To: design team
Subject: kick-off, rail-mounted pipe welding cell

Our pipe shops weld girth seams on process-pipe spools by hand, and cannot find enough coded welders. We will build a rail-mounted cell that turns the spool and welds its seams from above. We expect to sell 20 a year, at a works cost of no more than €130,000 each.

The work
- Pipe from 2 to 36 in (60.3 to 914.4 mm), with flanges and elbows fitted.
- Spools up to 2722 kg, with the centre of mass up to 150 mm off the turning axis.
- Welding speeds of 100 to 400 mm/min at the pipe's surface, on every size.
- Seams anywhere along at least 4 m of pipe in one loading.
- Hot-wire TIG for roots and MIG for filling, up to 500 A, with no re-rigging between the two.
- Argon at 0.5 bar to the inside of the pipe while it turns.

The site
- A bay 9 m long, 3.6 m wide and 3.3 m high, with everything swung out. Spools come and go by overhead crane.
- The cell itself weighs no more than 4.5 t, so that the normal shop floor will do. The customer sets M16 floor anchors.
- One 400 V three-phase outlet, 63 A.
- Indoors, 5 to 40 °C, with spatter and grinding dust.

Safety
- Electrical equipment to EN 60204-1.
- An emergency stop within reach at the operator's place, at the unit that turns the spool, and for whoever is clamping a spool in it.
- Nothing may drop or turn by itself when the power fails.

Processes and suppliers are open. Please come back with a layout, the load cases behind it, and a plain list of what it will not do.

**Design reasoning**

**What the spool asks for**

The heaviest spool weighs 2722 × 9.81 = 26.7 kN. With its centre 150 mm off the axis, it takes 4.0 kN m to turn. On 2 in pipe, 400 mm/min is 400 / (π × 60.3) = 2.1 rpm. On 36 in pipe, 100 mm/min is only 0.035 rpm. I set the chuck at 4.6 kN m continuous, 8 kN m peak and 2.5 rpm.

If the chuck alone held the spool, a centre of mass 2 m out would put 53 kN m on its bearing. I don't want to pay for that, so wheeled stands carry the weight. The chuck turns and centres the work, and takes at most 3 kN m of overhung moment.

**Getting a torch to any seam**

One option is a fixed column with a long boom lying along the pipe. A 100 × 160 × 6 tube reaching 4 m sags about 2.5 mm under a 25 kg head and 3.4 mm under its own weight. Drawn back, it also needs its own length behind the column. A gantry would be stiff, but it needs a second rail on the operator's side of the spool.

So the column travels on a bed beside the pipe, and a short boom reaches across. At full reach the head's weight acts less than 1 m from the nearest guide block, and the same tube bends by less than 0.1 mm. With the carriage at its far end, the crane has a clear drop over the first 4.9 m from the headstock.

Travel is 4900 mm. Pipe crowns lie between 1315 and 1742 mm above the floor, so the lift has 600 mm and the arc-height slide another 300. The boom's working stroke is 350 mm, and the tungsten can pass 70 mm beyond the pipe's axis.

**Turning 2.7 tonnes gently**

An 8 kN m reducer on the spindle would be costly and would block the purge gas. Instead, a module 6 spur pair of 18 and 84 teeth turns a hollow spindle, with the reducer below it. It cuts the reducer's peak to 8000 × 18/84 = 1714 N m, against 2400 allowed. The tooth force is 1714 / 0.054 / cos 20° = 34 kN, against 40 kN across the reducer's shaft. With 250:1 in the reducer, the 4.8 N m servo gives 5.6 kN m before losses and 2.57 rpm at 3000 rpm.

An unbalanced spool drives the motor on its way down. That averages 4005 × 0.26 / π = 330 W over a turn, so a 500 W braking resistor takes it.

The spindle runs in one crossed roller bearing, 210 × 380 × 40. A scroll moves three jaws together, and each jaw can be bolted from hole to hole. The noses grip 60 to 480 mm, the steps 301 to 721, and turned round the steps grip bores of 479 to 899. Cup-point screws provide the grip. I estimate 18 kN a jaw at the nose, which is 3 × 18 × 0.11 = 5.9 kN m on 8 in pipe, still to be tested.

**Stands from 2 to 36 in**

Each stand is rated at 15 kN. Two threaded spindles with handle nuts raise its top beam, and the roller forks move from hole to hole. A scale welded to the beam, with a mark every 10 mm, is read at the cross bar below. That covers pipe to 28 in. For 30 to 36 in the top beam comes out, and the forks go on a low plate across the posts. With the axis at 1285 mm, a 36 in pipe clears that plate by 8 mm unloaded; what is left once the plate bends has to be worked out. One beam for all sizes would need a higher axis, and so a taller machine.

**The other axes**

Travel, lift and reach each have a 750 W servo and an 80 mm planetary reducer of the same type, in three ratios. That saves money, and one spare servo fits all three.

- Travel: 2.39 × 20 / 0.020 = 2.4 kN at the rack before losses. I count on 2 kN, which gives the carriage, about 900 kg by estimate, 2 m/s².
- Lift: a 25 × 5 ball screw. A 3 kN load puts 3000 × 0.005 / 2π = 2.4 N m on it. A 4 N m spring brake sits on the screw itself, so it holds even if the coupling fails. A safety nut backs up the balls.
- Reach: the reducer's 110 N m on a 50 mm pitch radius gives 2.2 kN, against 0.5 needed.
- Tilt: a self-locking 100:1 worm unit of 70 N m, against an allowance of 60.

Rails are size 30 on the bed and size 25 on column and boom.

**Two processes, one head**

Swapping torches by hand would be re-rigging. Both torches therefore share one frame, and the MIG torch rides on its own slide. It is drawn up out of the way for the root and let down to fill. Two interlocked contactors put the MIG torch on plus or the TIG torch on minus.

Return current flows from the jaws by braids to the chuck body, then through spindle and gear to a copper ring. Three 300 A brushes carry the arc's 500 A and the hot wire's 200; two would stop at 600. Their laminate holders insulate them from the housing, to keep welding current out of the bearings.

**Making twenty a year**

Twenty sets don't pay for castings. Frames are sawn S355 hollow section and laser-cut S235 plate, welded. Hollow section also keeps the mass down. Rail seats are bars welded on and milled afterwards, because welding would pull a finished seat out of line. The 6450 mm bed is three 2150 mm modules with dowelled splices, so a smaller mill can take them. Gears are hobbed and hardened, and the torch slides are milled from 6061. Motors, reducers, rails, screws, torches, power source and pendant arm are bought.

**Cables**

The cabinets ride on the column, so only the chuck's motor cable, the mains, earth, returns, signals and gas pass through the energy chain. Its bend radius is 95 mm. A five-core mains cable would be about 26 mm thick, so I run five single cores of 10 mm. The third return lead shares a layer with earth, one core and the motor cable: 15 + 8 + 10 + 12 mm, and 10 for the head of a fixing screw, make 55. A chain 140 mm wide would leave them 50.5, so it is 160 wide and leaves 70.5. Most head cables go through the boom and leave it in a slack loop.

**Assembly and service**

Level and bolt down the headstock's base and the track, then set the housing on the base. Spindle and chuck go in from the front, gear and drive from the back. The stands follow, then bed, deck, column, boom and head, and last the cabinets and pendant. Brushes and gearing are reached by taking off the back cover. Jack screws set the chuck's gear mesh, a shim sets the travel's, and slotted holes set the reach's.

**Check against the brief**

Two changes asked for below are not in the model yet: stands rated for the whole spool, and a wider swing for the console, with its switch. Both hold up its release, and so do the questions to the buyer, whose answers aren't in yet.

- Pipe 2 to 36 in: met for pipe and flanges, with the low beams from 30 in up. Long-radius elbows are missed from 24 in up, and from about 20 in with a flange on the outlet: they swing past 0.93 m from the axis and strike the cabinets. For smaller ones, and for flanges more than 1 m across, the console may have to be swung clear first, to be tested. Its arm lets it back off to about 0.71 m from the axis, and an 18 in elbow swings √(686² + 229²) = 723 mm, so elbows from that size up are missed too where the console stands beside them. With a flange on the outlet that starts at about 14 in, which swings √((533 + 143)² + 292²) = 736 mm. How far the arm must let it swing, and a switch on the arm that locks the chuck until the console is clear, have to be worked out. Does the buyer need the large elbows? They would take a higher axis, and a column and cabinets farther from the pipe: at 36 in they reach 1.5 × 914 = 1371 mm from the axis and swing √(1371² + 457²) = 1445 mm, while the column stands at 1045. With that swing on both sides and the 1020 mm of deck behind the column's front, the cell needs 2 × 1445 + 1020 = 3910 mm, so the bay would have to be wider than 3.6 m; whether its height is enough has to be worked out.
- 2722 kg at 150 mm: met by the drive, missed by the stands. They take it only if neither carries over 15 kN. With the stands 3 m apart, the centre of mass must lie within about 180 mm of their middle. Under 36 in pipe, each roller bearing then sees 4.7 kN, close to its static limit of about 5. Each stand must therefore be rated for all 26.7 kN, which puts 4.7 × 26.7 / 15 = 8.4 kN on a bearing; larger bearings, beam and spindles have to be worked out, with the low beams stiffened from below so that the pipe keeps its 8 mm. Full unbalance needs pipe of 6 in or more for grip; on 2 in the grip ends at 3 × 18 × 0.030 = 1.6 kN m. Does the buyer put more on small pipe? Then the jaws need more screws.
- Welding speed: met, up to 470 mm/min on 2 in pipe, and down to 100 on 36 in, where the servo turns at 0.035 × 250 × 84 / 18 = 41 rpm.
- 4 m of seams: met, about 4.7 m for both torches, clear of the jaws.
- TIG and MIG without re-rigging: met, as the slide moves the MIG tip from 183 mm above the tungsten to 102 mm below it.
- 500 A: met by the brushes' rating. Up to 200 A of hot-wire current returns the same way, and together they can reach 700 A against the three brushes' 900; heating to be tested.
- Purge at 0.5 bar: a rotary union feeds the spindle; flow to be tested.
- Bay: met, about 8.0 × 3.25 × 2.99 m with the pendant swung out and the carriage at its far end. The console's wider swing must fit in the 3.6 − 3.25 = 0.35 m left across, still to be worked out.
- Crane loading: met for spools that end within 4.9 m of the headstock, with the carriage at its far end; missed for longer ones, as boom and pendant arm are in the way. How long are the buyer's longest? The bay leaves 1 m for a longer bed. The handles lift light spools only; under a heavy one the crane takes the weight while they are set. That puts hands under a hanging load, so the stands have height scales: they are set by pipe size before the spool comes in, and corrected only with it swung aside; how far a stand may be off in height before the chuck passes its 3 kN m has to be worked out, then tested.
- 4.5 t: met by estimate, 3.4 to 3.6 t without a spool.
- M16 anchors: met, by 17.5 mm holes in the foot pads.
- 400 V, 63 A: connection met; draw at full welding current to be tested.
- Dust, spatter and temperature: covers, seals and a filter fan are in; to be tested.
- Stops: met at the operator's place by the console, for clamping by a hand pendant, and at the headstock by one on each side wall, as the one on the far wall can't be reached from the operator's side. EN 60204-1: to be tested.
- Power failure: every axis motor has a brake and the lift has two; to be tested.
- €130,000: not costed, which must be done for 20 a year before release. The shared servo and reducer, the spur pair and the welded frames serve it.

design.py (build123d, millimetres) builds the pieces and their assembly, and ends with product, the parts list, where each made piece names the folder of its shop programs. Part 1 of 6:

FILE: design.py
"""Rail-mounted pipe welding cell: headstock and chuck, stand track and stands, carriage bed, column and boom, weld head, cabinets and pendant."""
import math
from functools import cache

from build123d import *

# x runs along the pipe from the headstock's front wall, y from the pipe's axis toward the column.

X, Y, Z = Vector(1, 0, 0), Vector(0, 1, 0), Vector(0, 0, 1)
CUT = Mode.SUBTRACT
LOW = (Align.CENTER, Align.CENTER, Align.MIN)
MIDDLE = [(0, 0)]
SIDES = (-1, 1)
CLEAR = {3: 3.4, 4: 4.5, 5: 5.5, 6: 6.6, 8: 9, 10: 11, 12: 13.5, 16: 17.5, 20: 22}  # ISO 273, medium
SINK = {4: 8, 5: 10, 6: 11, 8: 15, 10: 18, 12: 20, 16: 25}  # counterbores for ISO 4762
PITCH = {3: 0.5, 4: 0.7, 5: 0.8, 6: 1, 8: 1.25, 10: 1.5, 12: 1.75, 16: 2, 20: 2.5, 24: 3, 30: 3.5}
LEAD_IN, PRESS, HUB_PLAY = 0.5, 0.02, 0.02


# ---------------------------------------------------------------- Patterns and features

def both(size):
    return -size / 2, size / 2


def row(count, pitch, middle=0):
    return [middle + (k - (count - 1) / 2) * pitch for k in range(count)]


def grid(a, b, middle=(0, 0)):
    return [(u, v) for u in row(2 if a else 1, a, middle[0]) for v in row(2 if b else 1, b, middle[1])]


def polar(r, angle):
    return r * math.cos(math.radians(angle)), r * math.sin(math.radians(angle))


def ring(d, count, start=0):
    return [polar(d / 2, start + 360 * k / count) for k in range(count)]


def shifted(points, middle):
    return [(u + middle[0], v + middle[1]) for u, v in points]


def point(at, level, axis):
    """at is (x, y) for the z axis, (y, z) for x and (x, z) for y."""
    return (level, *at) if axis.X else (at[0], level, at[1]) if axis.Y else (*at, level)


def spot(origin, way=Z, across=None):
    """A place whose z points that way; on an upright face its y points up."""
    if across is None:
        across = X if abs(way.Z) > 0.999 else Z.cross(way)
    return Plane(origin=origin, x_dir=across, z_dir=way).location


def seats(points, level, way=Z):
    return [spot(point(at, level, way), way) for at in points]


def each(parents, children):
    return [parent * child for parent in parents for child in children]


def block(xs, ys, zs, mode=Mode.ADD):
    with Locations((sum(xs) / 2, sum(ys) / 2, sum(zs) / 2)):
        Box(abs(xs[1] - xs[0]), abs(ys[1] - ys[0]), abs(zs[1] - zs[0]), mode=mode)


def boss(d, span, at=MIDDLE, axis=Z, mode=Mode.ADD):
    with Locations(*seats(at, span[0], axis)):
        Cylinder(d / 2, span[1] - span[0], align=LOW, mode=mode)


def holes(d, span, at=MIDDLE, axis=Z):
    boss(d, span, at, axis, CUT)


def sunk_holes(screw, span, depth, at, axis=Z):
    """Through holes with counterbores: from the upper face, or from the lower one if depth is negative."""
    holes(CLEAR[screw], span, at, axis)
    holes(SINK[screw], (span[1] - depth, span[1]) if depth > 0 else (span[0], span[0] - depth), at, axis)


def prism(outline, span, r=0, plane=Plane.XY, mode=Mode.ADD):
    with BuildSketch(plane.offset(span[0]), mode=Mode.PRIVATE) as sketch:
        Polygon(*outline, align=None)
        if r:
            fillet(sketch.vertices(), r)
    extrude(sketch.sketch, span[1] - span[0], dir=plane.z_dir, mode=mode)


def slab(xs, ys, span, r=0, plane=Plane.XY, mode=Mode.ADD):
    prism([(xs[0], ys[0]), (xs[1], ys[0]), (xs[1], ys[1]), (xs[0], ys[1])], span, r, plane, mode)


def tubing(w, h, wall, span):
    """EN 10219 hollow section along z."""
    with BuildSketch(Plane.XY.offset(span[0]), mode=Mode.PRIVATE) as section:
        RectangleRounded(w, h, 2 * wall)
        RectangleRounded(w - 2 * wall, h - 2 * wall, wall, mode=CUT)
    extrude(section.sketch, span[1] - span[0])


def turned(profile, mode=Mode.ADD):
    with BuildSketch(Plane.XZ, mode=Mode.PRIVATE) as section:
        Polygon(*profile, align=None)
    revolve(section.sketch, Axis.Z, mode=mode)


def lead_in(piece, rims, size=LEAD_IN):
    """Chamfers the rims (diameter, z) of bores and journals."""
    edges = piece.edges().filter_by(GeomType.CIRCLE)
    chamfer([e for e in edges if any(abs(2 * e.radius - d) < 1e-3 and abs(e.arc_center.Z - z) < 1e-3 for d, z in rims)], size)


def folded(line, t, r, span, plane=Plane.YZ):
    """A bent sheet; line is its underside with sharp corners, and the metal lies to the left of it."""
    under = [Vector(*p) for p in line]
    ways = [(b - a).normalized() for a, b in zip(under, under[1:])]
    lefts = [Vector(-w.Y, w.X) for w in ways]
    mitres = [lefts[0], *((a + b) / (1 + a.dot(b)) for a, b in zip(lefts, lefts[1:])), lefts[-1]]
    over = [p + m * t for p, m in zip(under, mitres)]
    with BuildSketch(plane.offset(span[0]), mode=Mode.PRIVATE) as section:
        Polygon(*under, *over[::-1], align=None)
        for k in range(1, len(under) - 1):
            outer, inner = (under[k], over[k]) if ways[k - 1].cross(ways[k]).Z > 0 else (over[k], under[k])
            fillet(section.vertices().sort_by_distance(outer)[0], r + t)
            fillet(section.vertices().sort_by_distance(inner)[0], r)
    extrude(section.sketch, span[1] - span[0], dir=plane.z_dir)


def channel(width, height, t, r, span, plane=Plane.YZ):
    folded([(-width / 2, height), (-width / 2, 0), (width / 2, 0), (width / 2, height)], t, r, span, plane)


def tray(w, h, depth, t):
    """A box folded up from one blank; its corners, drawn as folded, are then welded shut."""
    bend, gap = 2 * t + 0.5, 0.5
    channel(h, depth, t, t, both(w - 2 * bend))
    channel(w, depth, t, t, both(h - 2 * bend), Plane.XZ)
    for s in SIDES:
        block(both(w), (s * h / 2, s * (h / 2 - t)), (bend + t, depth))
        block((s * w / 2, s * (w / 2 - t)), both(h - 2 * t - 2 * gap), (bend + t, depth))


def flowing(rows):
    """A smooth body along x through rows of x, width, bottom, top and corner radius."""
    sections = []
    for x, width, z0, z1, r in rows:
        with BuildSketch(Plane.YZ.offset(x), mode=Mode.PRIVATE) as section:
            with Locations((0, (z0 + z1) / 2)):
                RectangleRounded(width, z1 - z0, r)
        sections.append(section.sketch)
    loft(sections)


def strut(d, a, b, mode=Mode.ADD):
    way = Vector(b) - Vector(a)
    with Locations(Plane(origin=a, z_dir=way).location):
        Cylinder(d / 2, way.length, align=LOW, mode=mode)


def ball(d, *centres, mode=Mode.ADD):
    with Locations(*centres):
        Sphere(d / 2, mode=mode)


def spur_teeth(module, teeth, span, shift=0.0):
    """An involute wheel of 20 degrees, with a tooth on +x."""
    pressure, r = math.radians(20), module * teeth / 2
    base, tip, root = r * math.cos(pressure), r + module * (1 + shift), r - module * (1.25 - shift)
    thick = module * (math.pi / 2 + 2 * shift * math.tan(pressure)) - BACKLASH * module

    def half(radius):
        a = math.acos(min(1, base / radius))
        return math.degrees(thick / (2 * r) + math.tan(pressure) - pressure - math.tan(a) + a)

    foot, step = max(base, root), 360 / teeth
    radii = [foot, (3 * foot + tip) / 4, tip] if teeth > 40 else [foot + (tip - foot) * f for f in (0, 0.08, 0.3, 0.62, 1)]
    edges = []
    for a in (k * step for k in range(teeth)):
        for side in SIDES:
            flank = [polar(q, a + side * half(q)) for q in radii]
            edges += [Edge.make_three_point_arc(*flank[k:k + 3]) for k in range(0, len(flank) - 1, 2)]
            if foot > root:
                edges.append(Edge.make_line(flank[0], polar(root, a + side * half(foot))))
        edges.append(Edge.make_three_point_arc(*(polar(tip, a + f * half(tip)) for f in (-1, 0, 1))))
        edges.append(Edge.make_three_point_arc(*(polar(root, a + f) for f in (half(foot), step / 2, step - half(foot)))))
    outline = Face(Wire(edges))
    outline = outline.fillet_2d(0.4 * module, [v for v in outline.vertices() if math.hypot(v.X, v.Y) < root + 1e-3])
    extrude(Pos(0, 0, span[0]) * outline, span[1] - span[0], dir=Z)


def keyway(shaft, span):
    """DIN 6885 hub slot on +x."""
    width, _, over = KEYS[shaft]
    slab((0, shaft / 2 + over), both(width), span, KEYWAY_R, mode=CUT)


def shaft_key(shaft, span, clear=0.3):
    width, _, over = KEYS[shaft]
    block((0, shaft / 2 + over - clear), both(width), span)


BACKLASH = 0.04  # of the module, off each wheel
KEYS, KEYWAY_R = {16: (5, 5, 2.3), 55: (16, 10, 4.3)}, 0.5  # shaft: width, height, depth in the hub


# ---------------------------------------------------------------- Standard parts

CAP_HEADS = {3: (5.5, 2.5), 4: (7, 3), 5: (8.5, 4), 6: (10, 5), 8: (13, 6), 10: (16, 8), 12: (18, 10), 16: (24, 14)}  # head, key
HEXAGONS = {5: (8, 3.5, 4.7), 6: (10, 4, 5.2), 8: (13, 5.3, 6.8), 10: (16, 6.4, 8.4), 12: (18, 7.5, 10.8), 16: (24, 10, 14.8), 20: (30, 12.5, 18)}  # flats, head, nut
BUTTON_HEADS = {4: (7.6, 2.2, 2.5), 5: (9.5, 2.75, 3)}
BEARINGS = {6000: (10, 26, 8), 6004: (20, 42, 12), 7204: (20, 47, 28)}  # 7204: a pair, back to back


def hexagon(flats, span, mode=Mode.ADD):
    prism(ring(flats / math.cos(math.pi / 6), 6), span, mode=mode)


def shank(d, length):
    return [(0, -length), (d / 2 - 0.5, -length), (d / 2, 0.5 - length), (d / 2, 0)]


@cache
def make_cap_screw(d, length):
    head, key = CAP_HEADS[d]
    with BuildPart() as screw:
        turned([*shank(d, length), (head / 2, 0), (head / 2, 0.9 * d), (head / 2 - 0.1 * d, d), (0, d)])
        hexagon(key, (0.45 * d, d), CUT)
    return screw.part


@cache
def make_button_screw(d, length):
    head, high, key = BUTTON_HEADS[d]
    with BuildPart() as screw:
        turned([*shank(d, length), (head / 2, 0), (head / 2, 0.15 * high), (0.45 * head, 0.4 * high), (0.2 * head, high), (0, high)])
        hexagon(key, (0.4 * high, high), CUT)
    return screw.part


@cache
def make_bolt(d, length):
    flats, high, _ = HEXAGONS[d]
    with BuildPart() as bolt:
        turned([*shank(d, length), (0, 0)])
        hexagon(flats, (0, high))
    return bolt.part


@cache
def make_set_screw(d, length):
    with BuildPart() as screw:
        turned([*shank(d, length), (0, 0)])
        hexagon(d / 2, (-0.7 * d, 0), CUT)
    return screw.part


@cache
def make_stud(d, length):
    with BuildPart() as stud:
        turned([*shank(d, length), (0, 0)])
    return stud.part


@cache
def make_nut(d, thin=False):
    flats, _, high = HEXAGONS[d]
    span = (0, d / 2 if thin else high)
    with BuildPart() as nut:
        hexagon(flats, span)
        holes(d, span)
    return nut.part


EARTH_STUD = (20, 2, 12)  # collar, its height, the top of the M6 thread


def make_earth_stud():
    collar, high, top = EARTH_STUD
    with BuildPart() as stud:
        boss(collar, (0, high))
        boss(6, (high, top))
    return stud.part


@cache
def make_sleeve(bore, outside, length):
    """Spacer sleeves, lip seals and round lock nuts."""
    with BuildPart() as sleeve:
        boss(outside, (0, length))
        holes(bore, (0, length))
    return sleeve.part


def make_dowel(d, length):
    with BuildPart() as pin:
        boss(d, (0, length))
        chamfer(pin.edges().filter_by(GeomType.CIRCLE), 0.1 * d)
    return pin.part


def race(number):
    bore, outside, _ = BEARINGS[number]
    return round(bore + 0.32 * (outside - bore), 1)


def make_inner_ring(number):
    return make_sleeve(BEARINGS[number][0], race(number), BEARINGS[number][2])


def make_outer_ring(number):
    return make_sleeve(race(number) + 0.2, *BEARINGS[number][1:])


CIRCLIP_T = 1.2


def make_circlip(groove):  # DIN 471 20 x 1.2
    r, lug, gap = groove / 2, 4, 3.6
    with BuildPart() as clip:
        with BuildSketch():
            with Locations((0, 0.5)):
                Circle(r + 2.1)
            with Locations((0, -0.6 * r)):
                Rectangle(3 * gap, r + lug, align=(Align.CENTER, Align.MAX))
            Circle(r + lug, mode=Mode.INTERSECT)
            Circle(r, mode=CUT)
            Rectangle(gap, 2 * groove, align=(Align.CENTER, Align.MAX), mode=CUT)
            with Locations(*grid(2 * gap, 0, (0, -11))):
                Circle(1, mode=CUT)
        extrude(amount=CIRCLIP_T)
    return clip.part


def make_eye_bolt():  # DIN 580 M20
    with BuildPart() as eye:
        turned([*shank(20, 30), (20, 0), (17, 11), (0, 11)])
        with Locations(spot((0, 0, 35), -Y)):
            Torus(28, 8)
    return eye.part


def make_tube_plug(w, h, wall):
    with BuildPart() as plug:
        slab(both(w), both(h), (0, 3), 2 * wall)
        slab(both(w - 2 * wall), both(h - 2 * wall), (-15, 0), wall)
    return plug.part


@cache
def make_buffer(d, high, thread, length):
    with BuildPart() as buffer:
        turned([*shank(thread, length), (d / 2, 0), (d / 2, high), (0, high)])
        fillet(buffer.edges().group_by(Axis.Z)[-1], d / 4)
    return buffer.part


@cache
def make_gland(thread, bore, length=10):
    with BuildPart() as gland:
        turned([*shank(thread, length), (thread / 2 + 1, 0), (thread / 2 + 1, 18), (thread / 2 - 2, 22), (0, 22)])
        hexagon(thread + 4, (0, 5))
        holes(bore, (-length, 22))
    return gland.part


def make_cable_bush(hole, wall):
    with BuildPart() as bush:
        turned([(hole / 2 - 2, -wall - 2), (hole / 2, -wall - 2), (hole / 2, 0), (hole / 2 + 4, 0), (hole / 2 + 4, 2), (hole / 2 - 2, 2)])
    return bush.part


SWITCH_LENGTH = 60


@cache
def make_proximity_switch():  # M12, its face on z = 0
    with BuildPart() as switch:
        boss(12, (-SWITCH_LENGTH, 0))
    return switch.part


# Profile rails: width, height, pitch, screw, counterbore, its depth; block: top, gap, width, length, holes, thread depth
RAILS = {"25 low": (23, 18, 60, 6, 11, 9), 25: (23, 22, 60, 6, 11, 9), 30: (28, 26, 80, 8, 14, 12)}
BLOCKS = {"25 low": (33, 7, 48, 83, 35, 9), 25: (40, 5.5, 48, 84, 35, 12), 30: (45, 6, 60, 98, 40, 12)}
SHOULDER = 3  # the milled edge that a rail is pushed against


def rail_section(size, play=0.0):
    width, high = RAILS[size][:2]
    w, waist = width / 2 + play, 0.36 * width + play
    side = [(w, 0), (w, 0.45 * high), (waist, 0.58 * high), (waist, 0.68 * high), (w, 0.8 * high), (w, high + play)]
    return side + [(-y, z) for y, z in side[::-1]]


def rail_holes(size, length):
    return [(x, 0) for x in row(int((length - 20) // RAILS[size][2]) + 1, RAILS[size][2])]


def rail_seats(size, length):
    return seats(rail_holes(size, length), RAILS[size][1] - RAILS[size][5])


def block_holes(size, middle=(0, 0)):
    return grid(BLOCKS[size][4], BLOCKS[size][4], middle)


def make_rail(size, length):
    _, high, _, screw, sink, deep = RAILS[size]
    with BuildPart() as rail:
        prism(rail_section(size), both(length), plane=Plane.YZ)
        holes(CLEAR[screw], (0, high), rail_holes(size, length))
        holes(sink, (high - deep, high), rail_holes(size, length))
    return rail.part


@cache
def make_guide_block(size):
    top, gap, width, length, _, deep = BLOCKS[size]
    with BuildPart() as guide:
        block(both(0.7 * length), both(width), (gap, top))
        block(both(length), both(width - 1), (gap, top - 1))
        prism(rail_section(size, 0.08), both(length), plane=Plane.YZ, mode=CUT)
        holes(RAILS[size][3], (top - deep, top), block_holes(size))
    return guide.part


RAIL_STOP, RAIL_STOP_SEAT, RAIL_STOP_HOLES = (50, 22, 38), 16, grid(14, 0)  # along the rail, across, high; under its screws' heads
SMALL_BUFFER, RAIL_BUFFER_Z = (12, 15, 4, 8), 31  # across, long, thread, its length
# Past each end of the working stroke a limit switch trips; after the run-out the block meets a rubber buffer.
SWITCH_TRIP, RUN_OUT = 5, 20


@cache
def make_rail_stop():
    half = RAIL_STOP[0] / 2
    with BuildPart() as stop:
        slab(both(RAIL_STOP[0]), both(RAIL_STOP[1]), (0, RAIL_STOP[2]), 3)
        sunk_holes(6, (0, RAIL_STOP[2]), RAIL_STOP[2] - RAIL_STOP_SEAT, RAIL_STOP_HOLES)
        for s in SIDES:
            holes(SMALL_BUFFER[2], sorted((s * half, s * (half - 11))), [(0, RAIL_BUFFER_Z)], X)
    return stop.part


def rail_ends(length):
    return grid(length + RAIL_STOP[0], 0)


def stop_holes(length):
    return [p for at in rail_ends(length) for p in shifted(RAIL_STOP_HOLES, at)]


def with_run_out(stroke):
    return stroke[0] - RUN_OUT, stroke[1] + RUN_OUT


def buffered_rail(spread, stroke):
    """The length of a size 25 rail for two blocks."""
    return spread + BLOCKS[25][3] + stroke[1] - stroke[0] + 2 * (RUN_OUT + SMALL_BUFFER[1])


def make_rail_pad(high, width, rail):
    """It lies along z, with y up from its welded face. Seat and shoulder are milled after welding."""
    span = both(rail + 2 * RAIL_STOP[0] + 10)
    with BuildPart() as pad:
        block(both(width), (0, high), span)
        block((RAILS[25][0] / 2, width / 2), (high, high + SHOULDER), span)
        holes(6, (max(0, high - 18), high), [(0, z) for z, _ in rail_holes(25, rail) + stop_holes(rail)], Y)
    return pad.part


# Ball screws: lead, nut, its length, flange, its flats, holes across, screw
BALL_NUTS = {12: (4, 24, 40, 40, 30, 22.6, 4), 25: (5, 40, 51, 62, 48, 36, 6)}
NUT_FLANGE = 10


def nut_holes(d, middle=(0, 0)):
    return grid(BALL_NUTS[d][5], BALL_NUTS[d][5], middle)


def make_ball_nut(d):
    """Its flange seats on z = 0; the flats face along x."""
    _, body, length, flange, flats, _, screw = BALL_NUTS[d]
    with BuildPart() as nut:
        boss(flange, (0, NUT_FLANGE))
        block(both(flats), both(flange), (0, NUT_FLANGE), Mode.INTERSECT)
        boss(body - 0.04, (NUT_FLANGE - length, 0))
        holes(d, (NUT_FLANGE - length, NUT_FLANGE))
        holes(CLEAR[screw], (0, NUT_FLANGE), nut_holes(d))
    return nut.part


def make_ball_screw(d, thread, journal, fixed, drive, floating, brake=None):
    """The fixed bearing's shoulder lies on z = 0, with the drive end above it and the thread below. With a brake, both ends carry a key."""
    with BuildPart() as screw:
        boss(d, (-thread, 0))
        boss(journal, (-thread - floating, fixed))
        boss(drive[0], (fixed, fixed + drive[1]))
        if brake:
            tail = -thread - floating - brake[1]
            boss(brake[0], (tail, -thread))
            shaft_key(brake[0], (tail + 1, tail + 21), 0.7)
            shaft_key(drive[0], (fixed + drive[1] - 21, fixed + drive[1] - 1), 0.7)
    return screw.part


# Racks, module 2
RACK_MODULE, RACK_WIDTH, RACK_LINE, RACK_HOLE_LINE = 2, 24, 27, 12
RACK_PITCH = RACK_MODULE * math.pi


def rack_holes(teeth):
    return [(x, RACK_HOLE_LINE) for x in row(max(3, teeth // 20), 125.66, teeth * RACK_PITCH / 2)]


def make_rack(teeth):
    """It starts and ends in the middle of a gap."""
    root, tip, slope = RACK_LINE - 1.25 * RACK_MODULE, RACK_LINE + RACK_MODULE, math.tan(math.radians(20))
    half = {y: RACK_PITCH / 4 - (y - RACK_LINE) * slope - BACKLASH for y in (root, tip)}
    tooth = [(-half[root], root), (-half[tip], tip), (half[tip], tip), (half[root], root)]
    length = teeth * RACK_PITCH
    with BuildPart() as rack:
        prism([(0, 0), (0, root), *((x + (k + 0.5) * RACK_PITCH, y) for k in range(teeth) for x, y in tooth), (length, root), (length, 0)], (0, RACK_WIDTH))
        sunk_holes(6, (0, RACK_WIDTH), 7, rack_holes(teeth))
    return rack.part


# Servo motors with absolute encoder, by flange: length, pilot, hole circle, screw, flange thickness, shaft, its length
SERVOS = {40: (110, 30, 46, 4, 5, 8, 25), 60: (130, 50, 70, 5, 7, 14, 30), 80: (150, 70, 90, 6, 8, 19, 35), 130: (220, 110, 145, 8, 14, 22, 55)}
PILOT = 3


def servo_holes(flange, middle=(0, 0)):
    return shifted(ring(SERVOS[flange][2], 4, 45), middle)


def servo_seats(flange):
    return seats(servo_holes(flange), -SERVOS[flange][4], -Z)


def servo_socket(flange):
    """Where the cable for power, brake and encoder plugs into the rear end."""
    return 0, 0, -SERVOS[flange][0] - 14


@cache
def make_servo(flange):
    length, pilot, circle, screw, thick, shaft, _ = SERVOS[flange]
    half = flange / 2
    corner = (circle - CAP_HEADS[screw][0] - 2) / math.sqrt(2) - half
    octagon = [(half, corner), (corner, half), (-corner, half), (-half, corner), (-half, -corner), (-corner, -half), (corner, -half), (half, -corner)]
    with BuildPart() as case:
        slab(both(flange), both(flange), (-thick, 0), flange / 12)
        prism(octagon, (-0.8 * length, -thick))
        boss(0.85 * flange, (-length, -0.8 * length))  # encoder cap
        boss(18, (servo_socket(flange)[2], -length))
        boss(pilot, (0, PILOT))
        holes(0.5 * flange + 1, (-0.55 * length - 0.1, -thick - 4.9))
        holes(shaft + 0.1, (-0.75 * length - 0.1, PILOT))
        holes(CLEAR[screw], (-thick, 0), servo_holes(flange))
    return case.part


@cache
def make_servo_rotor(flange):
    length, _, _, _, thick, shaft, out = SERVOS[flange]
    with BuildPart() as rotor:
        boss(shaft, (-0.75 * length, out))
        boss(0.5 * flange, (-0.55 * length, -thick - 5))
    return rotor.part


# Planetary reducers, by frame: length, pilot, hole circle, screw, shaft, its length, key length, the motor's flange
REDUCERS = {80: (110, 50, 70, 6, 16, 47, 20, 80), 190: (250, 160, 215, 12, 55, 86, 50, 130)}
SHAFT_ENDS = {80: (20, 26, 5, 22, 3), 190: (65, 33, 12, 70, 6)}  # collar, its shoulder, the end screw, its washer across and thick
THREAD_DEPTH = 20


def reducer_holes(frame, middle=(0, 0)):
    return shifted(ring(REDUCERS[frame][2], 4, 45), middle)


def behind(frame):
    """The motor's place on a reducer."""
    return Pos(0, 0, -REDUCERS[frame][0])


@cache
def make_reducer(frame):
    length, pilot, _, screw, shaft, _, _, motor = REDUCERS[frame]
    with BuildPart() as case:
        slab(both(frame), both(frame), (-25, 0), frame / 12)
        boss(frame - 2, (-length, 0))
        slab(both(motor), both(motor), (-length, 25 - length), motor / 12)
        boss(pilot, (0, PILOT))
        holes(shaft + 0.1, (-20, PILOT))
        holes(0.6 * frame + 0.2, (PILOT + 1.9 - length, -19.9))
        holes(SERVOS[motor][1] + 0.05, (-length, PILOT + 0.5 - length))
        holes(0.45 * frame, (-length, -20))
        holes(screw, (-THREAD_DEPTH, 0), reducer_holes(frame))
        holes(SERVOS[motor][3], (-length, THREAD_DEPTH - length), servo_holes(motor))
    return case.part


@cache
def make_reducer_input(frame):
    length, motor = REDUCERS[frame][0], SERVOS[REDUCERS[frame][7]]
    with BuildPart() as hub:  # clamp hub and sun gear
        boss(0.6 * frame, (PILOT + 2 - length, -0.5 * length))
        holes(motor[5], (-length, motor[6] + 2 - length))
    return hub.part


def key_span(frame):
    _, _, _, _, _, out, key, _ = REDUCERS[frame]
    return out - key - 1, out - 1


@cache
def make_reducer_output(frame):
    length, _, _, _, shaft, out, _, _ = REDUCERS[frame]
    collar, shoulder, screw, _, _ = SHAFT_ENDS[frame]
    with BuildPart() as carrier:  # planet carrier and shaft, with its key
        boss(0.6 * frame, (0.1 - 0.5 * length, -20))
        boss(shaft, (-20, out))
        lead_in(carrier, [(shaft, out)])
        boss(collar, (PILOT + 0.5, shoulder))
        shaft_key(shaft, key_span(frame))
        holes(screw, (out - 3 * screw, out))
    return carrier.part


def make_end_washer(frame):
    _, _, screw, d, t = SHAFT_ENDS[frame]
    return make_sleeve(CLEAR[screw], d, t)


# ---------------------------------------------------------------- Stand track

SECTION, SECTIONS_AT = 2134, 3644
GAUGE, TRACK_TUBE, TRACK_WALL, TRACK_Z = 380, 100, 5, 72
TIE_PITCH, TIE_HEIGHT, FOOT_PITCH = 787, 80, 915
RIDGE, RIDGE_WALL = 30, 4
JOINT_PLATE = (164, 110, 8)
JOINT_HOLES = grid(132, 0, (0, -5))
STOP_EAR = (44, 93)  # width, top over the rail's middle
TRACK_TOP = TRACK_Z + TRACK_TUBE / 2
RIDGE_Z = TRACK_TOP + (RIDGE + RIDGE_WALL) / math.sqrt(2)
TRACK_X = (SECTIONS_AT - 1.5 * SECTION, SECTIONS_AT + 1.5 * SECTION)
RAIL_LENGTH = SECTION - 2 * JOINT_PLATE[2]

FOOT_WIDTH, FOOT_REACH, FOOT_HEIGHT, FOOT_T, FOOT_Z = 72, 88, 66, 5, 44
FOOT_STUD, PAD_OUT = 62, 80  # from the tube's side
PAD = (165, 140, 8)
PAD_BLOCK = (80, 30, 16)
FOOT_NOSE, SHELF_FOOT_T, GUSSET_T = (20, 36), 12, 8  # the headstock's feet are welded from plate
ANCHORS = grid(125, 100)


def make_tube(w, h, wall, length):
    with BuildPart() as tube:
        tubing(w, h, wall, (0, length))
    return tube.part


def make_track_rail():
    return make_tube(TRACK_TUBE, TRACK_TUBE, TRACK_WALL, RAIL_LENGTH)


def make_track_tie():
    return make_tube(TRACK_TUBE, TIE_HEIGHT, TRACK_WALL, GAUGE - TRACK_TUBE)


def make_track_ridge():
    with BuildPart() as ridge:
        prism([(0, 0), (RIDGE, 0), (RIDGE, RIDGE_WALL), (RIDGE_WALL, RIDGE_WALL), (RIDGE_WALL, RIDGE), (0, RIDGE)], (0, SECTION))
    return ridge.part


def make_joint_plate():
    w, h, t = JOINT_PLATE
    with BuildPart() as plate:
        slab(both(w), (TRACK_TUBE / 2 - h, TRACK_TUBE / 2), (0, t), 6)
        holes(CLEAR[10], (0, t), JOINT_HOLES)
        holes(8, (0, t))  # vent
    return plate.part


def make_stop_plate():
    t = JOINT_PLATE[2]
    with BuildPart() as plate:
        add(make_joint_plate())
        slab(both(STOP_EAR[0]), (20, STOP_EAR[1]), (0, t), 6)
    return plate.part


def make_foot_bracket():
    with BuildPart() as bracket:
        channel(FOOT_WIDTH, FOOT_HEIGHT, FOOT_T, FOOT_T + 1, (0, FOOT_REACH))
        prism([(FOOT_REACH, FOOT_NOSE[1]), (FOOT_REACH, FOOT_HEIGHT), (FOOT_NOSE[0], FOOT_HEIGHT)], both(FOOT_WIDTH), plane=Plane.XZ, mode=CUT)
        holes(CLEAR[16], (0, FOOT_T), [(FOOT_STUD, 0)])
    return bracket.part


def make_foot_shelf():
    with BuildPart() as shelf:
        slab((0, FOOT_REACH), both(FOOT_WIDTH - 2 * GUSSET_T), (0, SHELF_FOOT_T))
        holes(CLEAR[16], (0, SHELF_FOOT_T), [(FOOT_STUD, 0)])
    return shelf.part


def make_foot_gusset():
    with BuildPart() as gusset:
        prism([(0, 0), (FOOT_REACH, 0), (FOOT_REACH, FOOT_NOSE[1]), (FOOT_NOSE[0], FOOT_HEIGHT), (0, FOOT_HEIGHT)], (0, GUSSET_T))
    return gusset.part


def make_foot_pad():
    with BuildPart() as pad:
        slab(both(PAD[1]), both(PAD[0]), (0, PAD[2]), 4)
        holes(CLEAR[16], (0, PAD[2]), [(y, x) for x, y in ANCHORS])  # M16 floor anchors
    return pad.part


def make_pad_block():
    with BuildPart() as bar:
        block(both(PAD_BLOCK[1]), both(PAD_BLOCK[2]), both(PAD_BLOCK[0]))
        holes(16, both(PAD_BLOCK[2]), axis=Y)
    return bar.part


# ---------------------------------------------------------------- Pipe stands

# Every spool rests on the stands. With forks and risers set from hole to hole, the top beams take pipe of 2 to 28 in. For 30 to 36 in the
# top beams are lifted out, and the same forks are screwed to the low beams, which lie on the post caps with their pegs in the lowered risers.
STANDS_AT = (1100, 2650)
WHEEL_D, WHEEL_WIDTH, WHEEL_VEE, WHEELBASE = 96, 44, 36, 670  # WHEEL_VEE: radius at which the flanks would meet
ROLLER_D, ROLLER_SPREAD = 90, 150
FORK_GAP, CHEEK_T, CHEEK_R = 60, 8, 45
AXLE_D, AXLE_GROOVE, AXLE_HEAD, HUB_BEARING = 20, 19, 26, 6004
HUB_SPACER, AXLE_SHIM = 7, 1.5  # painted tube and plate set the width of forks and posts, so the hubs float and the pins' heads are shimmed to suit
SILL, SILL_LENGTH, SILL_Z = (60, 50, 4), 550, 185
POST, POST_WALL, POST_TOP, POST_CAP = 60, 5, 800, (80, 6)
BRACE, BRACE_RISE = (30, 30, 2.5), 180
CROSS_SILL, CROSS_BAR, CROSS_BAR_Z = (50, 50, 3), (40, 80, 3), 580
RISER_D, RISER_WALL, RISER_TOP, RISER_HOLE = 48, 8.5, 895, 25  # cold-drawn tube EN 10305-1, bore 31; RISER_TOP: under the nut; RISER_HOLE: over its lower end
THRUST, THRUST_SEAT = (30, 47, 11), 5  # bearing 51106, and how deep it sits in the nut
LOW_BEAM, LOW_PEG, LARGE_PIPES = (120, 760, 20), (30, 50), (762, 812.8, 863.6, 914.4)
LOW_BEAM_HOLES, BEAM_END_T = grid(0, 120), 6
HEIGHT_SCALE, HEIGHT_MARKS = (20, 545, 3), range(-530, -249, 10)  # wide, long, thick; the marks count from its upper end
HANDLE_NUT, HANDLE_ARM, HANDLE_BALL = (56, 35), (12, 82), 22
STAND_SCREW, STAND_SCREW_LENGTH = 30, 570
BEAM, BEAM_WALL, BEAM_LENGTH, BEAM_Z = 60, 8, 580, 1055
FORK_Y, FORK_T, FORK_HOLES, FORK_STEP, FORK_WINDOW = (25, 135), 8, (35, 115), 20, 30
BRAKE_AT = (-25, -25)
WHEEL_Z = RIDGE_Z + WHEEL_VEE
SILL_TOP, BEAM_TOP = SILL_Z + SILL[1] / 2, BEAM_Z + BEAM / 2
RISER_DROP = RISER_TOP - POST_TOP - 1
THRUST_Z = RISER_TOP + THRUST_SEAT - THRUST[2]
RISER_TUBE = THRUST_Z - RISER_DROP - SILL_TOP

AXIS_Z = 1285
PIPE_D, PIPE_WALL = 219.1, 8.2  # 8 in, schedule 40
ROLLER_Z = AXIS_Z - math.sqrt((PIPE_D + ROLLER_D) ** 2 - ROLLER_SPREAD ** 2) / 2


def make_sill():
    return make_tube(*SILL, SILL_LENGTH)


def make_cross_sill():
    return make_tube(*CROSS_SILL, GAUGE - SILL[0])


def make_cross_bar():
    return make_tube(*CROSS_BAR, GAUGE - POST)


def make_post():
    with BuildPart() as post:
        tubing(POST, POST, POST_WALL, (0, POST_TOP - POST_CAP[1] - SILL_TOP))
        holes(AXLE_D + 0.5, both(POST), [(0, RISER_HOLE), (0, RISER_HOLE + RISER_DROP)], Y)  # the riser's two heights
    return post.part


def make_post_cap():
    with BuildPart() as cap:
        slab(both(POST_CAP[0]), both(POST_CAP[0]), (0, POST_CAP[1]), 4)
        holes(RISER_D + 1, (0, POST_CAP[1]))
    return cap.part


def make_brace():
    length, w = BRACE_RISE * math.sqrt(2), BRACE[0]
    with BuildPart() as brace:
        tubing(*BRACE, (-w, length + w))
        prism([(w, -w), (w, length + w), (-w, length - w), (-w, w)], both(2 * w), plane=Plane.XZ, mode=Mode.INTERSECT)
    return brace.part


def make_wheel_cheek():
    with BuildPart() as cheek:
        with BuildSketch():
            Circle(CHEEK_R)
            with Locations((-60, SILL_Z - WHEEL_Z)):
                Rectangle(120, SILL[1] - 14)
        extrude(amount=CHEEK_T)
        holes(AXLE_D, (0, CHEEK_T))
        holes(8, (0, CHEEK_T), [BRAKE_AT])
    return cheek.part


def bearing_seats(piece, d):
    """Two bearings, one from each side."""
    seat, deep = BEARINGS[HUB_BEARING][1] - PRESS, BEARINGS[HUB_BEARING][2]
    holes(BEARINGS[HUB_BEARING][1] - 5, (0, WHEEL_WIDTH))
    holes(seat, (0, deep))
    holes(seat, (WHEEL_WIDTH - deep, WHEEL_WIDTH))
    lead_in(piece, [(size, z) for size in (seat, d) for z in (0, WHEEL_WIDTH)])


def make_wheel():
    r, middle = WHEEL_D / 2, WHEEL_WIDTH / 2
    flank = [(r, r - WHEEL_VEE), (WHEEL_VEE + 2, 2), (WHEEL_VEE - 2, 2)]
    with BuildPart() as wheel:
        boss(WHEEL_D, (0, WHEEL_WIDTH))
        turned([(q, middle + z) for q, z in flank] + [(q, middle - z) for q, z in flank[::-1]], CUT)
        bearing_seats(wheel, WHEEL_D)
    return wheel.part


def make_roller():
    with BuildPart() as roller:
        boss(ROLLER_D, (0, WHEEL_WIDTH))
        bearing_seats(roller, ROLLER_D)
    return roller.part


def make_axle(across=FORK_GAP + 2 * CHEEK_T):
    grip, groove = across + AXLE_SHIM, CIRCLIP_T + 0.1
    with BuildPart() as axle:
        boss(AXLE_HEAD, (0, 4))
        boss(AXLE_D - 0.02, (-grip - 5, 0))
        turned([(AXLE_GROOVE / 2, -grip), (AXLE_D, -grip), (AXLE_D, -grip - groove), (AXLE_GROOVE / 2, -grip - groove)], CUT)  # DIN 471
        lead_in(axle, [(AXLE_HEAD, 4), (AXLE_D - 0.02, -grip - 5)])
    return axle.part


def make_riser():
    with BuildPart() as riser:
        boss(RISER_D, (0, RISER_TUBE))
        holes(RISER_D - 2 * RISER_WALL, (0, RISER_TUBE))
        holes(AXLE_D + 0.5, both(RISER_D), [(0, RISER_HOLE)], Y)
    return riser.part


def make_riser_pin():  # through both walls of post and riser
    return make_axle(POST)


def make_thrust_ring(upper):
    bore, outside, high = THRUST
    return make_sleeve(bore + (0.2 if upper else 2), outside, high / 2)


def make_handle_nut():
    d, high = HANDLE_NUT
    with BuildPart() as nut:
        boss(d, (0, high))
        holes(STAND_SCREW, (0, high))
        holes(THRUST[1] - PRESS, (0, THRUST_SEAT))
        lead_in(nut, [(d, 0), (d, high)], 2)
        lead_in(nut, [(THRUST[1] - PRESS, 0)])
        for span in ((-d, 6 - d / 2), (d / 2 - 6, d)):
            holes(HANDLE_ARM[0] + 0.5, span, [(0, high / 2)], Y)
    return nut.part


def make_handle_arm():
    with BuildPart() as arm:
        boss(HANDLE_ARM[0], (0, HANDLE_ARM[1]))
    return arm.part


def make_handle_ball():
    with BuildPart() as knob:
        ball(HANDLE_BALL, (0, 0, 0))
        holes(HANDLE_ARM[0] + 0.1, (-HANDLE_BALL, 0))
    return knob.part


def make_stand_beam():
    with BuildPart() as beam:
        tubing(BEAM, BEAM, BEAM_WALL, both(BEAM_LENGTH))
        holes(STAND_SCREW + 0.5, (-BEAM, 0), grid(0, GAUGE), Y)
        holes(8, (0, BEAM), [(0, s * z) for s in SIDES for z in range(FORK_HOLES[0] - FORK_STEP, BEAM_LENGTH // 2, FORK_STEP)], Y)  # the forks move from hole to hole
    return beam.part


def make_height_scale():
    """It hangs from the top beam, between the handles, and is read at the cross bar's upper edge."""
    w, length, t = HEIGHT_SCALE
    with BuildPart() as scale:
        slab(both(w), (-length, 0), (0, t), 2)
        for y in HEIGHT_MARKS:
            block((w / 2 - 6, w / 2), (y - 0.75, y + 0.75), (0, t), CUT)
    return scale.part


def make_beam_end():
    with BuildPart() as end:
        slab(both(BEAM - 4), both(BEAM - 4), (0, BEAM_END_T), 2 * BEAM_WALL - 2)
        holes(16, (0, BEAM_END_T))
    return end.part


def roller_offset(pipe):
    """From the pipe's axis to a roller that stands on a low beam."""
    below = AXIS_Z - (POST_TOP + LOW_BEAM[2] + ROLLER_Z - BEAM_TOP)
    return round(math.sqrt(((pipe + ROLLER_D) / 2) ** 2 - below ** 2))


def make_low_beam():
    w, length, t = LOW_BEAM
    with BuildPart() as beam:
        slab(both(w), both(length), (0, t), 15)
        holes(8, (0, t), [(0, s * (roller_offset(pipe) + y - ROLLER_SPREAD / 2)) for s in SIDES for pipe in LARGE_PIPES for y in FORK_HOLES])
        holes(CLEAR[8], (0, t), LOW_BEAM_HOLES)  # it is kept on the headstock's far wall
    return beam.part


def make_low_peg():
    with BuildPart() as peg:
        boss(LOW_PEG[0], (0, LOW_PEG[1]))
        lead_in(peg, [(LOW_PEG[0], z) for z in (0, LOW_PEG[1])], 2)
    return peg.part


def make_fork_foot():
    with BuildPart() as foot:
        slab(both(FORK_GAP), FORK_Y, (0, FORK_T))
        holes(CLEAR[8], (0, FORK_T), [(0, y) for y in FORK_HOLES])
    return foot.part


def make_fork_cheek():
    x, high = ROLLER_SPREAD / 2, ROLLER_Z - BEAM_TOP
    with BuildPart() as cheek:
        prism([(FORK_Y[0], 0), (FORK_Y[1], 0), (FORK_Y[1], high + 30), (x + 5, high + 30), (x - 24, high + 8), (FORK_Y[0], high - 20)], (0, CHEEK_T), 2)
        holes(AXLE_D, (0, CHEEK_T), [(x, high)])
    return cheek.part


def make_fork_guard():
    with BuildPart() as guard:
        slab(both(FORK_GAP), (FORK_WINDOW, ROLLER_Z - BEAM_TOP + 28), (0, FORK_T))  # a spanner passes under it
    return guard.part


# ---------------------------------------------------------------- Headstock

BASE_X, BASE_WIDTH, BASE_T, BASE_CROSS_X, BASE_FEET_X = (-900, 50), 880, 25, (-840, -10), (-720, -50)
HOUSING_LENGTH, HOUSING_WIDTH, HOUSING_TOP, ROOF_LENGTH, SHOULDER_Z = 812, 770, 1555, 255, 950
FRONT_T, SIDE_T, COVER_T = 25, 10, 3
LUG, LUG_X, LUG_BOLTS_X = (50, 75), (-590, -205), (-555, -240)
BUFFER_BAR, REAR_SILL = 40, (40, 40, 4)
BUFFER_BAR_X, BUFFER_BAR_LENGTH = 28, 480
EYE_AT, NAMEPLATE_AT, NAMEPLATE = (-200, 1380), (-480, 275), (160, 75)
PEDAL_SOCKET = (133, 413)
LARGE_GLANDS, SMALL_GLANDS = [(-700, 230), (-640, 230), (-640, 290), (-700, 350)], [(-580, 300), (-540, 300), (-580, 360), (-540, 360)]  # motor, three welding returns; stop button, purge gas, sense lead, hand pendant
LOW_BEAMS_AT, MAIN_SWITCH_AT, HAND_PENDANT_AT = [(-170, 640), (-310, 640)], (-700, 800), (-480, 950)  # on the far wall
HEAD_STOP_AT, STATION_DUCT, HEAD_EARTH_AT = (-330, 1150), 20, (-430, 300)
FLOOR_Z = TRACK_TOP + BASE_T
SLOPE = Vector(HOUSING_LENGTH - ROOF_LENGTH, HOUSING_TOP - SHOULDER_Z)
COVER_ROWS = (60, 400, 740)  # down the back, and up the slope, from the shoulder

# Crossed roller bearing 210 x 380 x 40
MAIN_BORE, MAIN_OD, MAIN_WIDTH, MAIN_RACE, MAIN_RECESS = 210, 380, 40, 297, 3
MAIN_INNER_HOLES, MAIN_OUTER_HOLES = ring(240, 16), ring(350, 16)
SEAL_OD, SEAL_WIDTH = 240, 15
WALL_FIXTURE_HOLES = ring(440, 4, 45)

# Spindle and gears, along the axis from the front wall
SPINDLE_FLANGE, NOSE_D, NOSE_END, GEAR_SPIGOT, PURGE_BORE = (275, 62), 200, 120, 140, 21
GEAR_SPAN, GEAR_MODULE, GEAR_TEETH, PINION_TEETH, GEAR_SHIFT = (-95, -45), 6, 84, 18, 0.3
CHUCK_HOLES, GEAR_HOLES, RING_HOLES = ring(150, 6, 30), ring(175, 8), ring(280, 6, 15)
DOWEL, CHUCK_DOWEL, GEAR_DOWEL = (12, 32), [(75, 0)], [polar(87.5, 22.5)]
RETURN_RING, BRUSH_SPREAD = (250, 400, 8), 350
CHUCK_FRAME, CHUCK_RATIO, SENSE_BRUSH_TURN = 190, 250, -40
PINION_DROP = GEAR_MODULE * (GEAR_TEETH + PINION_TEETH) / 2
CHUCK_PINION_WIDTH = GEAR_SPAN[1] - GEAR_SPAN[0] + 4
PILLAR_D, PILLARS = 50, [*grid(520, 0, (0, 140)), *grid(520, 0, (0, -385))]
DRIVE_PLATE_SPAN, DRIVE_BRACKET, DRIVE_BRACKET_HOLES = (-150, -130), (300, 230, 20), grid(260, 170)
BRACKET_FIXTURE_HOLES = ring(200, 4)
JACK_BAR, JACK_Y, JACK_SPREAD = (20, 20, 200), -452, 150
BRUSH_D, BRUSH_LENGTH, HOLDER_D, HOLDER_FLANGE, HOLDER_SPAN = 30, 45, 50, 84, (-42, 50)
HOLDER_HOLES, BRUSH_CAP_HOLES, BRUSH_CAP_T, BRUSH_TERMINAL, BRAID_WAY = grid(0, 68), grid(40, 0), 6, (0, 42), 16


def make_base_side():
    return make_tube(TRACK_TUBE, TRACK_TUBE, TRACK_WALL, BASE_X[1] - BASE_X[0])


def make_base_cross():
    return make_tube(TRACK_TUBE, TRACK_TUBE, TRACK_WALL, BASE_WIDTH - 2 * TRACK_TUBE)


def make_base_link():
    return make_tube(TRACK_TUBE, TRACK_TUBE, TRACK_WALL, TRACK_X[0] - JOINT_PLATE[2] - BASE_CROSS_X[1] - TRACK_TUBE / 2)


def lug_bolts():
    return [(x, s * (HOUSING_WIDTH + LUG[0]) / 2) for x in LUG_BOLTS_X for s in SIDES]


def make_base_plate():
    with BuildPart() as plate:
        slab(BASE_X, both(BASE_WIDTH), (0, BASE_T), 5)
        slab((-700, -120), both(560), (0, BASE_T), 40, mode=CUT)
        holes(20, (0, BASE_T), lug_bolts())
    return plate.part


def make_housing_lug():
    with BuildPart() as lug:
        block(both(LUG[0]), both(LUG[1]), LUG_X)
        holes(CLEAR[20], both(LUG[1]), [(0, x) for x in LUG_BOLTS_X], Y)
    return lug.part


def make_buffer_bar():
    with BuildPart() as bar:
        block(both(BUFFER_BAR), both(BUFFER_BAR), both(BUFFER_BAR_LENGTH))
        holes(8, both(BUFFER_BAR), grid(0, GAUGE), X)
    return bar.part


def make_front_wall():
    """About the spindle's axis; its outer face lies up."""
    with BuildPart() as wall:
        slab(both(HOUSING_WIDTH), (FLOOR_Z - AXIS_Z, HOUSING_TOP - AXIS_Z), (0, FRONT_T))
        holes(MAIN_OD + 0.2, (FRONT_T - MAIN_RECESS, FRONT_T))
        holes(MAIN_RACE + 8, (FRONT_T - MAIN_RECESS - 2, FRONT_T))
        holes(SEAL_OD, (0, FRONT_T))
        lead_in(wall, [(MAIN_OD + 0.2, FRONT_T), (SEAL_OD, FRONT_T - MAIN_RECESS - 2)])
        holes(12, (0, FRONT_T), MAIN_OUTER_HOLES)
        holes(8, (0, FRONT_T), WALL_FIXTURE_HOLES)
        holes(20, (0, FRONT_T), [(PEDAL_SOCKET[0], PEDAL_SOCKET[1] - AXIS_Z)])
    return wall.part


def cover_seats(lift=0):
    """The cover's screws along one side wall, in that wall's plane."""
    shoulder, up = Vector(-HOUSING_LENGTH, SHOULDER_Z), SLOPE.normalized()
    return [(shoulder + along * s + out * lift, out) for along, out in ((-Y, -X), (up, Z.cross(up))) for s in COVER_ROWS]


def side_wall():
    prism([(-FRONT_T, FLOOR_Z), (-FRONT_T, HOUSING_TOP), (-ROOF_LENGTH, HOUSING_TOP), (-HOUSING_LENGTH, SHOULDER_Z), (-HOUSING_LENGTH, FLOOR_Z)], (0, SIDE_T))
    holes(CLEAR[20], (0, SIDE_T), [EYE_AT])
    holes(STATION_DUCT, (0, SIDE_T), [HEAD_STOP_AT])
    holes(4, (0, SIDE_T), shifted(STATION_HOLES, HEAD_STOP_AT))
    for at, out in cover_seats():
        strut(5, at + Z * SIDE_T / 2 + out, at + Z * SIDE_T / 2 - out * 14, CUT)


def nameplate_holes():
    return grid(NAMEPLATE[0] - 16, 0)


def make_near_wall():
    with BuildPart() as wall:
        side_wall()
        holes(4, (0, SIDE_T), shifted(nameplate_holes(), NAMEPLATE_AT))
    return wall.part


def make_far_wall():
    with BuildPart() as wall:
        side_wall()
        holes(25, (0, SIDE_T), LARGE_GLANDS)
        holes(16, (0, SIDE_T), SMALL_GLANDS)
        holes(5, (0, SIDE_T), shifted(MAIN_SWITCH_HOLES, MAIN_SWITCH_AT))
        holes(8, (0, SIDE_T), [p for at in LOW_BEAMS_AT for p in shifted(LOW_BEAM_HOLES, at)])
    return wall.part


STATION, STATION_HOLES = (70, 90, 55), grid(0, 76)


def make_stop_station():
    with BuildPart() as case:
        slab(both(STATION[0]), both(STATION[1]), (0, 4), 6)
        slab(both(STATION[0]), both(STATION[1] - 26), (4, STATION[2]), 6)
        holes(CLEAR[4], (0, 4), STATION_HOLES)
    return case.part


MAIN_SWITCH, MAIN_SWITCH_HOLES, HAND_PENDANT, MAGNET = (150, 200, 110), grid(170, 160), (70, 190, 55), (30, 8)


def make_main_switch():
    w, h, d = MAIN_SWITCH
    with BuildPart() as switch:
        slab(both(w + 40), both(h - 20), (0, 4), 6)
        slab(both(w), both(h), (4, d), 10)
        holes(CLEAR[5], (0, 4), MAIN_SWITCH_HOLES)
    return switch.part


def make_main_switch_handle():
    with BuildPart() as handle:
        slab(both(66), both(66), (0, 8), 6)
        boss(52, (8, 16))
        slab(both(14), both(60), (16, 36), 5)
    return handle.part


def make_hand_pendant():
    """The fitter takes it to the chuck: it jogs the chuck only while its enabling key is held, and has its own stop button."""
    w, h, d = HAND_PENDANT
    with BuildPart() as pendant:
        slab(both(w), both(h), (0, d), 14)
        boss(22, (d, d + 4), grid(0, 40, (0, -30)))
        block((w / 2, w / 2 + 5), (-50, 10), (15, d - 15))
        holes(MAGNET[0] + 0.1, (0, MAGNET[1]))
    return pendant.part


def make_magnet():
    with BuildPart() as magnet:
        boss(MAGNET[0], (0, MAGNET[1]))
    return magnet.part


PLUG_AT, PLUG_D = (-640, 680), 110

def make_mains_plug():  # IEC 60309, 63 A; the cable enters at z = 0
    with BuildPart() as plug:
        turned([(0, 0), (20, 0), (24, 30), (42, 70), (42, 150), (PLUG_D / 2, 150), (PLUG_D / 2, 175), (35, 175), (35, 240), (32, 240), (32, 178), (0, 178)])
        boss(8, (178, 236), ring(36, 5))
    return plug.part


def make_pedal_socket():
    """For the three-position foot switch: it jogs the chuck slowly for tacking, and stops it when let go or trodden through."""
    with BuildPart() as socket:
        turned([*shank(20, 10), (11, 0), (11, 16), (8, 16), (8, 6), (0, 6)])
        hexagon(24, (0, 5))
    return socket.part


def make_roof():
    with BuildPart() as roof:
        slab((-ROOF_LENGTH, -FRONT_T), both(HOUSING_WIDTH - 2 * SIDE_T), (0, SIDE_T))
    return roof.part


def make_rear_sill():
    return make_tube(*REAR_SILL, HOUSING_WIDTH - 2 * SIDE_T)


def make_back_cover():
    """Its back lies flat, inner face up, with the shoulder at the origin."""
    up = SLOPE.normalized()
    mitre = COVER_T * math.tan(math.acos(up.Y) / 2)
    slope = Vector(up.Y, up.X) * (SLOPE.length + mitre)
    with BuildPart() as cover:
        folded([(FLOOR_Z + 2 - SHOULDER_Z, 0), (mitre, 0), (mitre + slope.X, slope.Y)], COVER_T, COVER_T, both(HOUSING_WIDTH))
        for at, out in cover_seats():
            for x in both(HOUSING_WIDTH - SIDE_T):
                seat, way = Vector(x, at.Y - SHOULDER_Z, at.X + HOUSING_LENGTH + COVER_T), Vector(0, out.Y, out.X)
                strut(CLEAR[5], seat - way, seat + way * (COVER_T + 1), CUT)
    return cover.part


def make_nameplate():
    with BuildPart() as plate:
        slab(both(NAMEPLATE[0]), both(NAMEPLATE[1]), (0, 2), 4)
        holes(CLEAR[4], (0, 2), nameplate_holes())
    return plate.part


def main_track(play):
    r, middle = MAIN_RACE / 2 + play, MAIN_WIDTH / 2
    return [(r, 0), (r, middle - 11), (r + 11, middle), (r, middle + 11), (r, MAIN_WIDTH)]


def make_main_outer_ring():
    with BuildPart() as outer:
        turned([*main_track(0.1), (MAIN_OD / 2, MAIN_WIDTH), (MAIN_OD / 2, 0)])
        lead_in(outer, [(MAIN_OD, 0), (MAIN_OD, MAIN_WIDTH)], 1)
        sunk_holes(12, (0, MAIN_WIDTH), 13, MAIN_OUTER_HOLES)
    return outer.part


def make_main_inner_ring():
    with BuildPart() as inner:
        turned([*main_track(-0.1), (MAIN_BORE / 2, MAIN_WIDTH), (MAIN_BORE / 2, 0)])
        holes(12, (0, MAIN_WIDTH), MAIN_INNER_HOLES)
    return inner.part


def make_spindle():
    flange = (MAIN_WIDTH - MAIN_RECESS, SPINDLE_FLANGE[1])
    tail, journal, spigot, nose = GEAR_SPAN[0] + 1, MAIN_BORE - 0.02, GEAR_SPIGOT - 0.1, NOSE_D - 0.1
    with BuildPart() as spindle:
        boss(spigot, (tail, GEAR_SPAN[1]))
        boss(journal, (GEAR_SPAN[1], flange[0]))
        boss(SPINDLE_FLANGE[0], flange)
        boss(nose, (flange[1], NOSE_END))
        lead_in(spindle, [(spigot, tail), (journal, GEAR_SPAN[1]), (nose, NOSE_END), *((SPINDLE_FLANGE[0], z) for z in flange)], 1)
        holes(PURGE_BORE, (tail, NOSE_END))
        holes(24, (tail, tail + 30))
        holes(24, (NOSE_END - 30, NOSE_END))
        sunk_holes(12, flange, 13, MAIN_INNER_HOLES)
        holes(16, (NOSE_END - 38, NOSE_END), CHUCK_HOLES)
        holes(16, (GEAR_SPAN[1], GEAR_SPAN[1] + 36), GEAR_HOLES)
        holes(DOWEL[0], (NOSE_END - DOWEL[1] / 2 - 3, NOSE_END), CHUCK_DOWEL)
        holes(DOWEL[0], (GEAR_SPAN[1], GEAR_SPAN[1] + DOWEL[1] / 2 + 3), GEAR_DOWEL)
    return spindle.part


def make_bull_gear():
    wide = GEAR_SPAN[1] - GEAR_SPAN[0]
    with BuildPart() as gear:
        spur_teeth(GEAR_MODULE, GEAR_TEETH, (0, wide), -GEAR_SHIFT)
        holes(GEAR_SPIGOT, (0, wide))
        lead_in(gear, [(GEAR_SPIGOT, wide)], 1)
        holes(CLEAR[16], (0, wide), GEAR_HOLES)
        holes(DOWEL[0], (0, wide), GEAR_DOWEL)
        holes(8, (0, wide), RING_HOLES)
    return gear.part


def pinion(module, teeth, wide, frame, shift=0.0):
    """It slides onto the key, and an end screw holds it against the shaft's shoulder."""
    shaft = REDUCERS[frame][4]
    with BuildPart() as wheel:
        spur_teeth(module, teeth, (0, wide), shift)
        holes(shaft + HUB_PLAY, (0, wide))
        lead_in(wheel, [(shaft + HUB_PLAY, z) for z in (0, wide)])
        keyway(shaft, (0, wide))
    return wheel.part


def make_chuck_pinion():
    return pinion(GEAR_MODULE, PINION_TEETH, CHUCK_PINION_WIDTH, CHUCK_FRAME, GEAR_SHIFT)


def make_return_ring():
    bore, outside, t = RETURN_RING
    with BuildPart() as plate:
        boss(outside, (0, t))
        holes(bore, (0, t))
        holes(CLEAR[8], (0, t), RING_HOLES)
    return plate.part


def make_pillar():
    length = -FRONT_T - DRIVE_PLATE_SPAN[1]
    with BuildPart() as pillar:
        boss(PILLAR_D, (0, length))
        lead_in(pillar, [(PILLAR_D, 0), (PILLAR_D, length)], 1)
        holes(16, (length - 38, length))
    return pillar.part


def brush_places():
    """Three brushes carry the welding return; the third in the list carries no current and senses the voltage of the work."""
    return [*grid(BRUSH_SPREAD, 0), *(polar(BRUSH_SPREAD / 2, s * SENSE_BRUSH_TURN) for s in (1, -1))]


def make_drive_plate():
    t = DRIVE_PLATE_SPAN[1] - DRIVE_PLATE_SPAN[0]
    with BuildPart() as plate:
        slab(both(590), (JACK_Y - 25, 175), (0, t), 30)
        holes(230, (0, t))
        slab(both(CHUCK_FRAME + 14), row(2, CHUCK_FRAME + 14, -PINION_DROP), (0, t), 12, mode=CUT)
        holes(CLEAR[16], (0, t), PILLARS)
        holes(20, (0, t), shifted(DRIVE_BRACKET_HOLES, (0, -PINION_DROP)))  # wide, to set the backlash
        holes(HOLDER_D + 0.5, (0, t), brush_places())
        holes(6, (0, t), [p for at in brush_places() for p in shifted(HOLDER_HOLES, at)])
    return plate.part


def make_drive_bracket():
    w, h, t = DRIVE_BRACKET
    with BuildPart() as bracket:
        slab(both(w), both(h), (0, t), 8)
        holes(REDUCERS[CHUCK_FRAME][1] + 0.05, (0, t))
        lead_in(bracket, [(REDUCERS[CHUCK_FRAME][1] + 0.05, 0)])
        holes(CLEAR[12], (0, t), reducer_holes(CHUCK_FRAME))
        holes(16, (0, t), DRIVE_BRACKET_HOLES)
        holes(8, (0, t), BRACKET_FIXTURE_HOLES)
    return bracket.part


def make_jack_bar():
    with BuildPart() as bar:
        block(both(JACK_BAR[0]), both(JACK_BAR[1]), both(JACK_BAR[2]))
        holes(10, both(JACK_BAR[1]), grid(0, JACK_SPREAD), Y)
    return bar.part


def make_guide_bar():
    """One each side of the drive bracket takes the tooth force."""
    with BuildPart() as bar:
        block(both(JACK_BAR[0]), both(JACK_BAR[1]), both(JACK_BAR[2]))
    return bar.part


def make_brush_holder():
    """It insulates the brush from the housing, so that no welding current passes a bearing."""
    with BuildPart() as holder:
        boss(HOLDER_D, HOLDER_SPAN)
        boss(HOLDER_FLANGE, (0, 12))
        holes(BRUSH_D + 0.3, HOLDER_SPAN)
        lead_in(holder, [(d, z) for d in (HOLDER_D, BRUSH_D + 0.3) for z in HOLDER_SPAN])
        holes(CLEAR[6], (0, 12), HOLDER_HOLES)
        holes(4, (HOLDER_SPAN[1] - 14, HOLDER_SPAN[1]), BRUSH_CAP_HOLES)
    return holder.part


def make_brush_cap():
    with BuildPart() as cap:
        slab(both(54), (-26, 60), (0, BRUSH_CAP_T), 8)
        holes(CLEAR[4], (0, BRUSH_CAP_T), BRUSH_CAP_HOLES)
        holes(CLEAR[10], (0, BRUSH_CAP_T), [BRUSH_TERMINAL])
        holes(BRAID_WAY, (0, BRUSH_CAP_T))  # the way out for the brush's braid
    return cap.part


BRUSH_SPRING_FREE = 66
BRUSH_SPRING = (29, 2.5, HOLDER_SPAN[1] - DRIVE_PLATE_SPAN[0] + GEAR_SPAN[0] - RETURN_RING[2] - BRUSH_LENGTH)  # outside, wire, fitted


def make_brush_spring():
    outside, wire, fitted = BRUSH_SPRING
    return make_sleeve(outside - 2 * wire, outside, fitted)


def make_union_stem():
    with BuildPart() as stem:
        turned([*shank(24, 16), (17, 0), (17, 14), (10, 14), (10, 30), (13, 30), (13, 50), (0, 50)])
        holes(8, (-16, 50))
    return stem.part


NIPPLE_TIP = 35
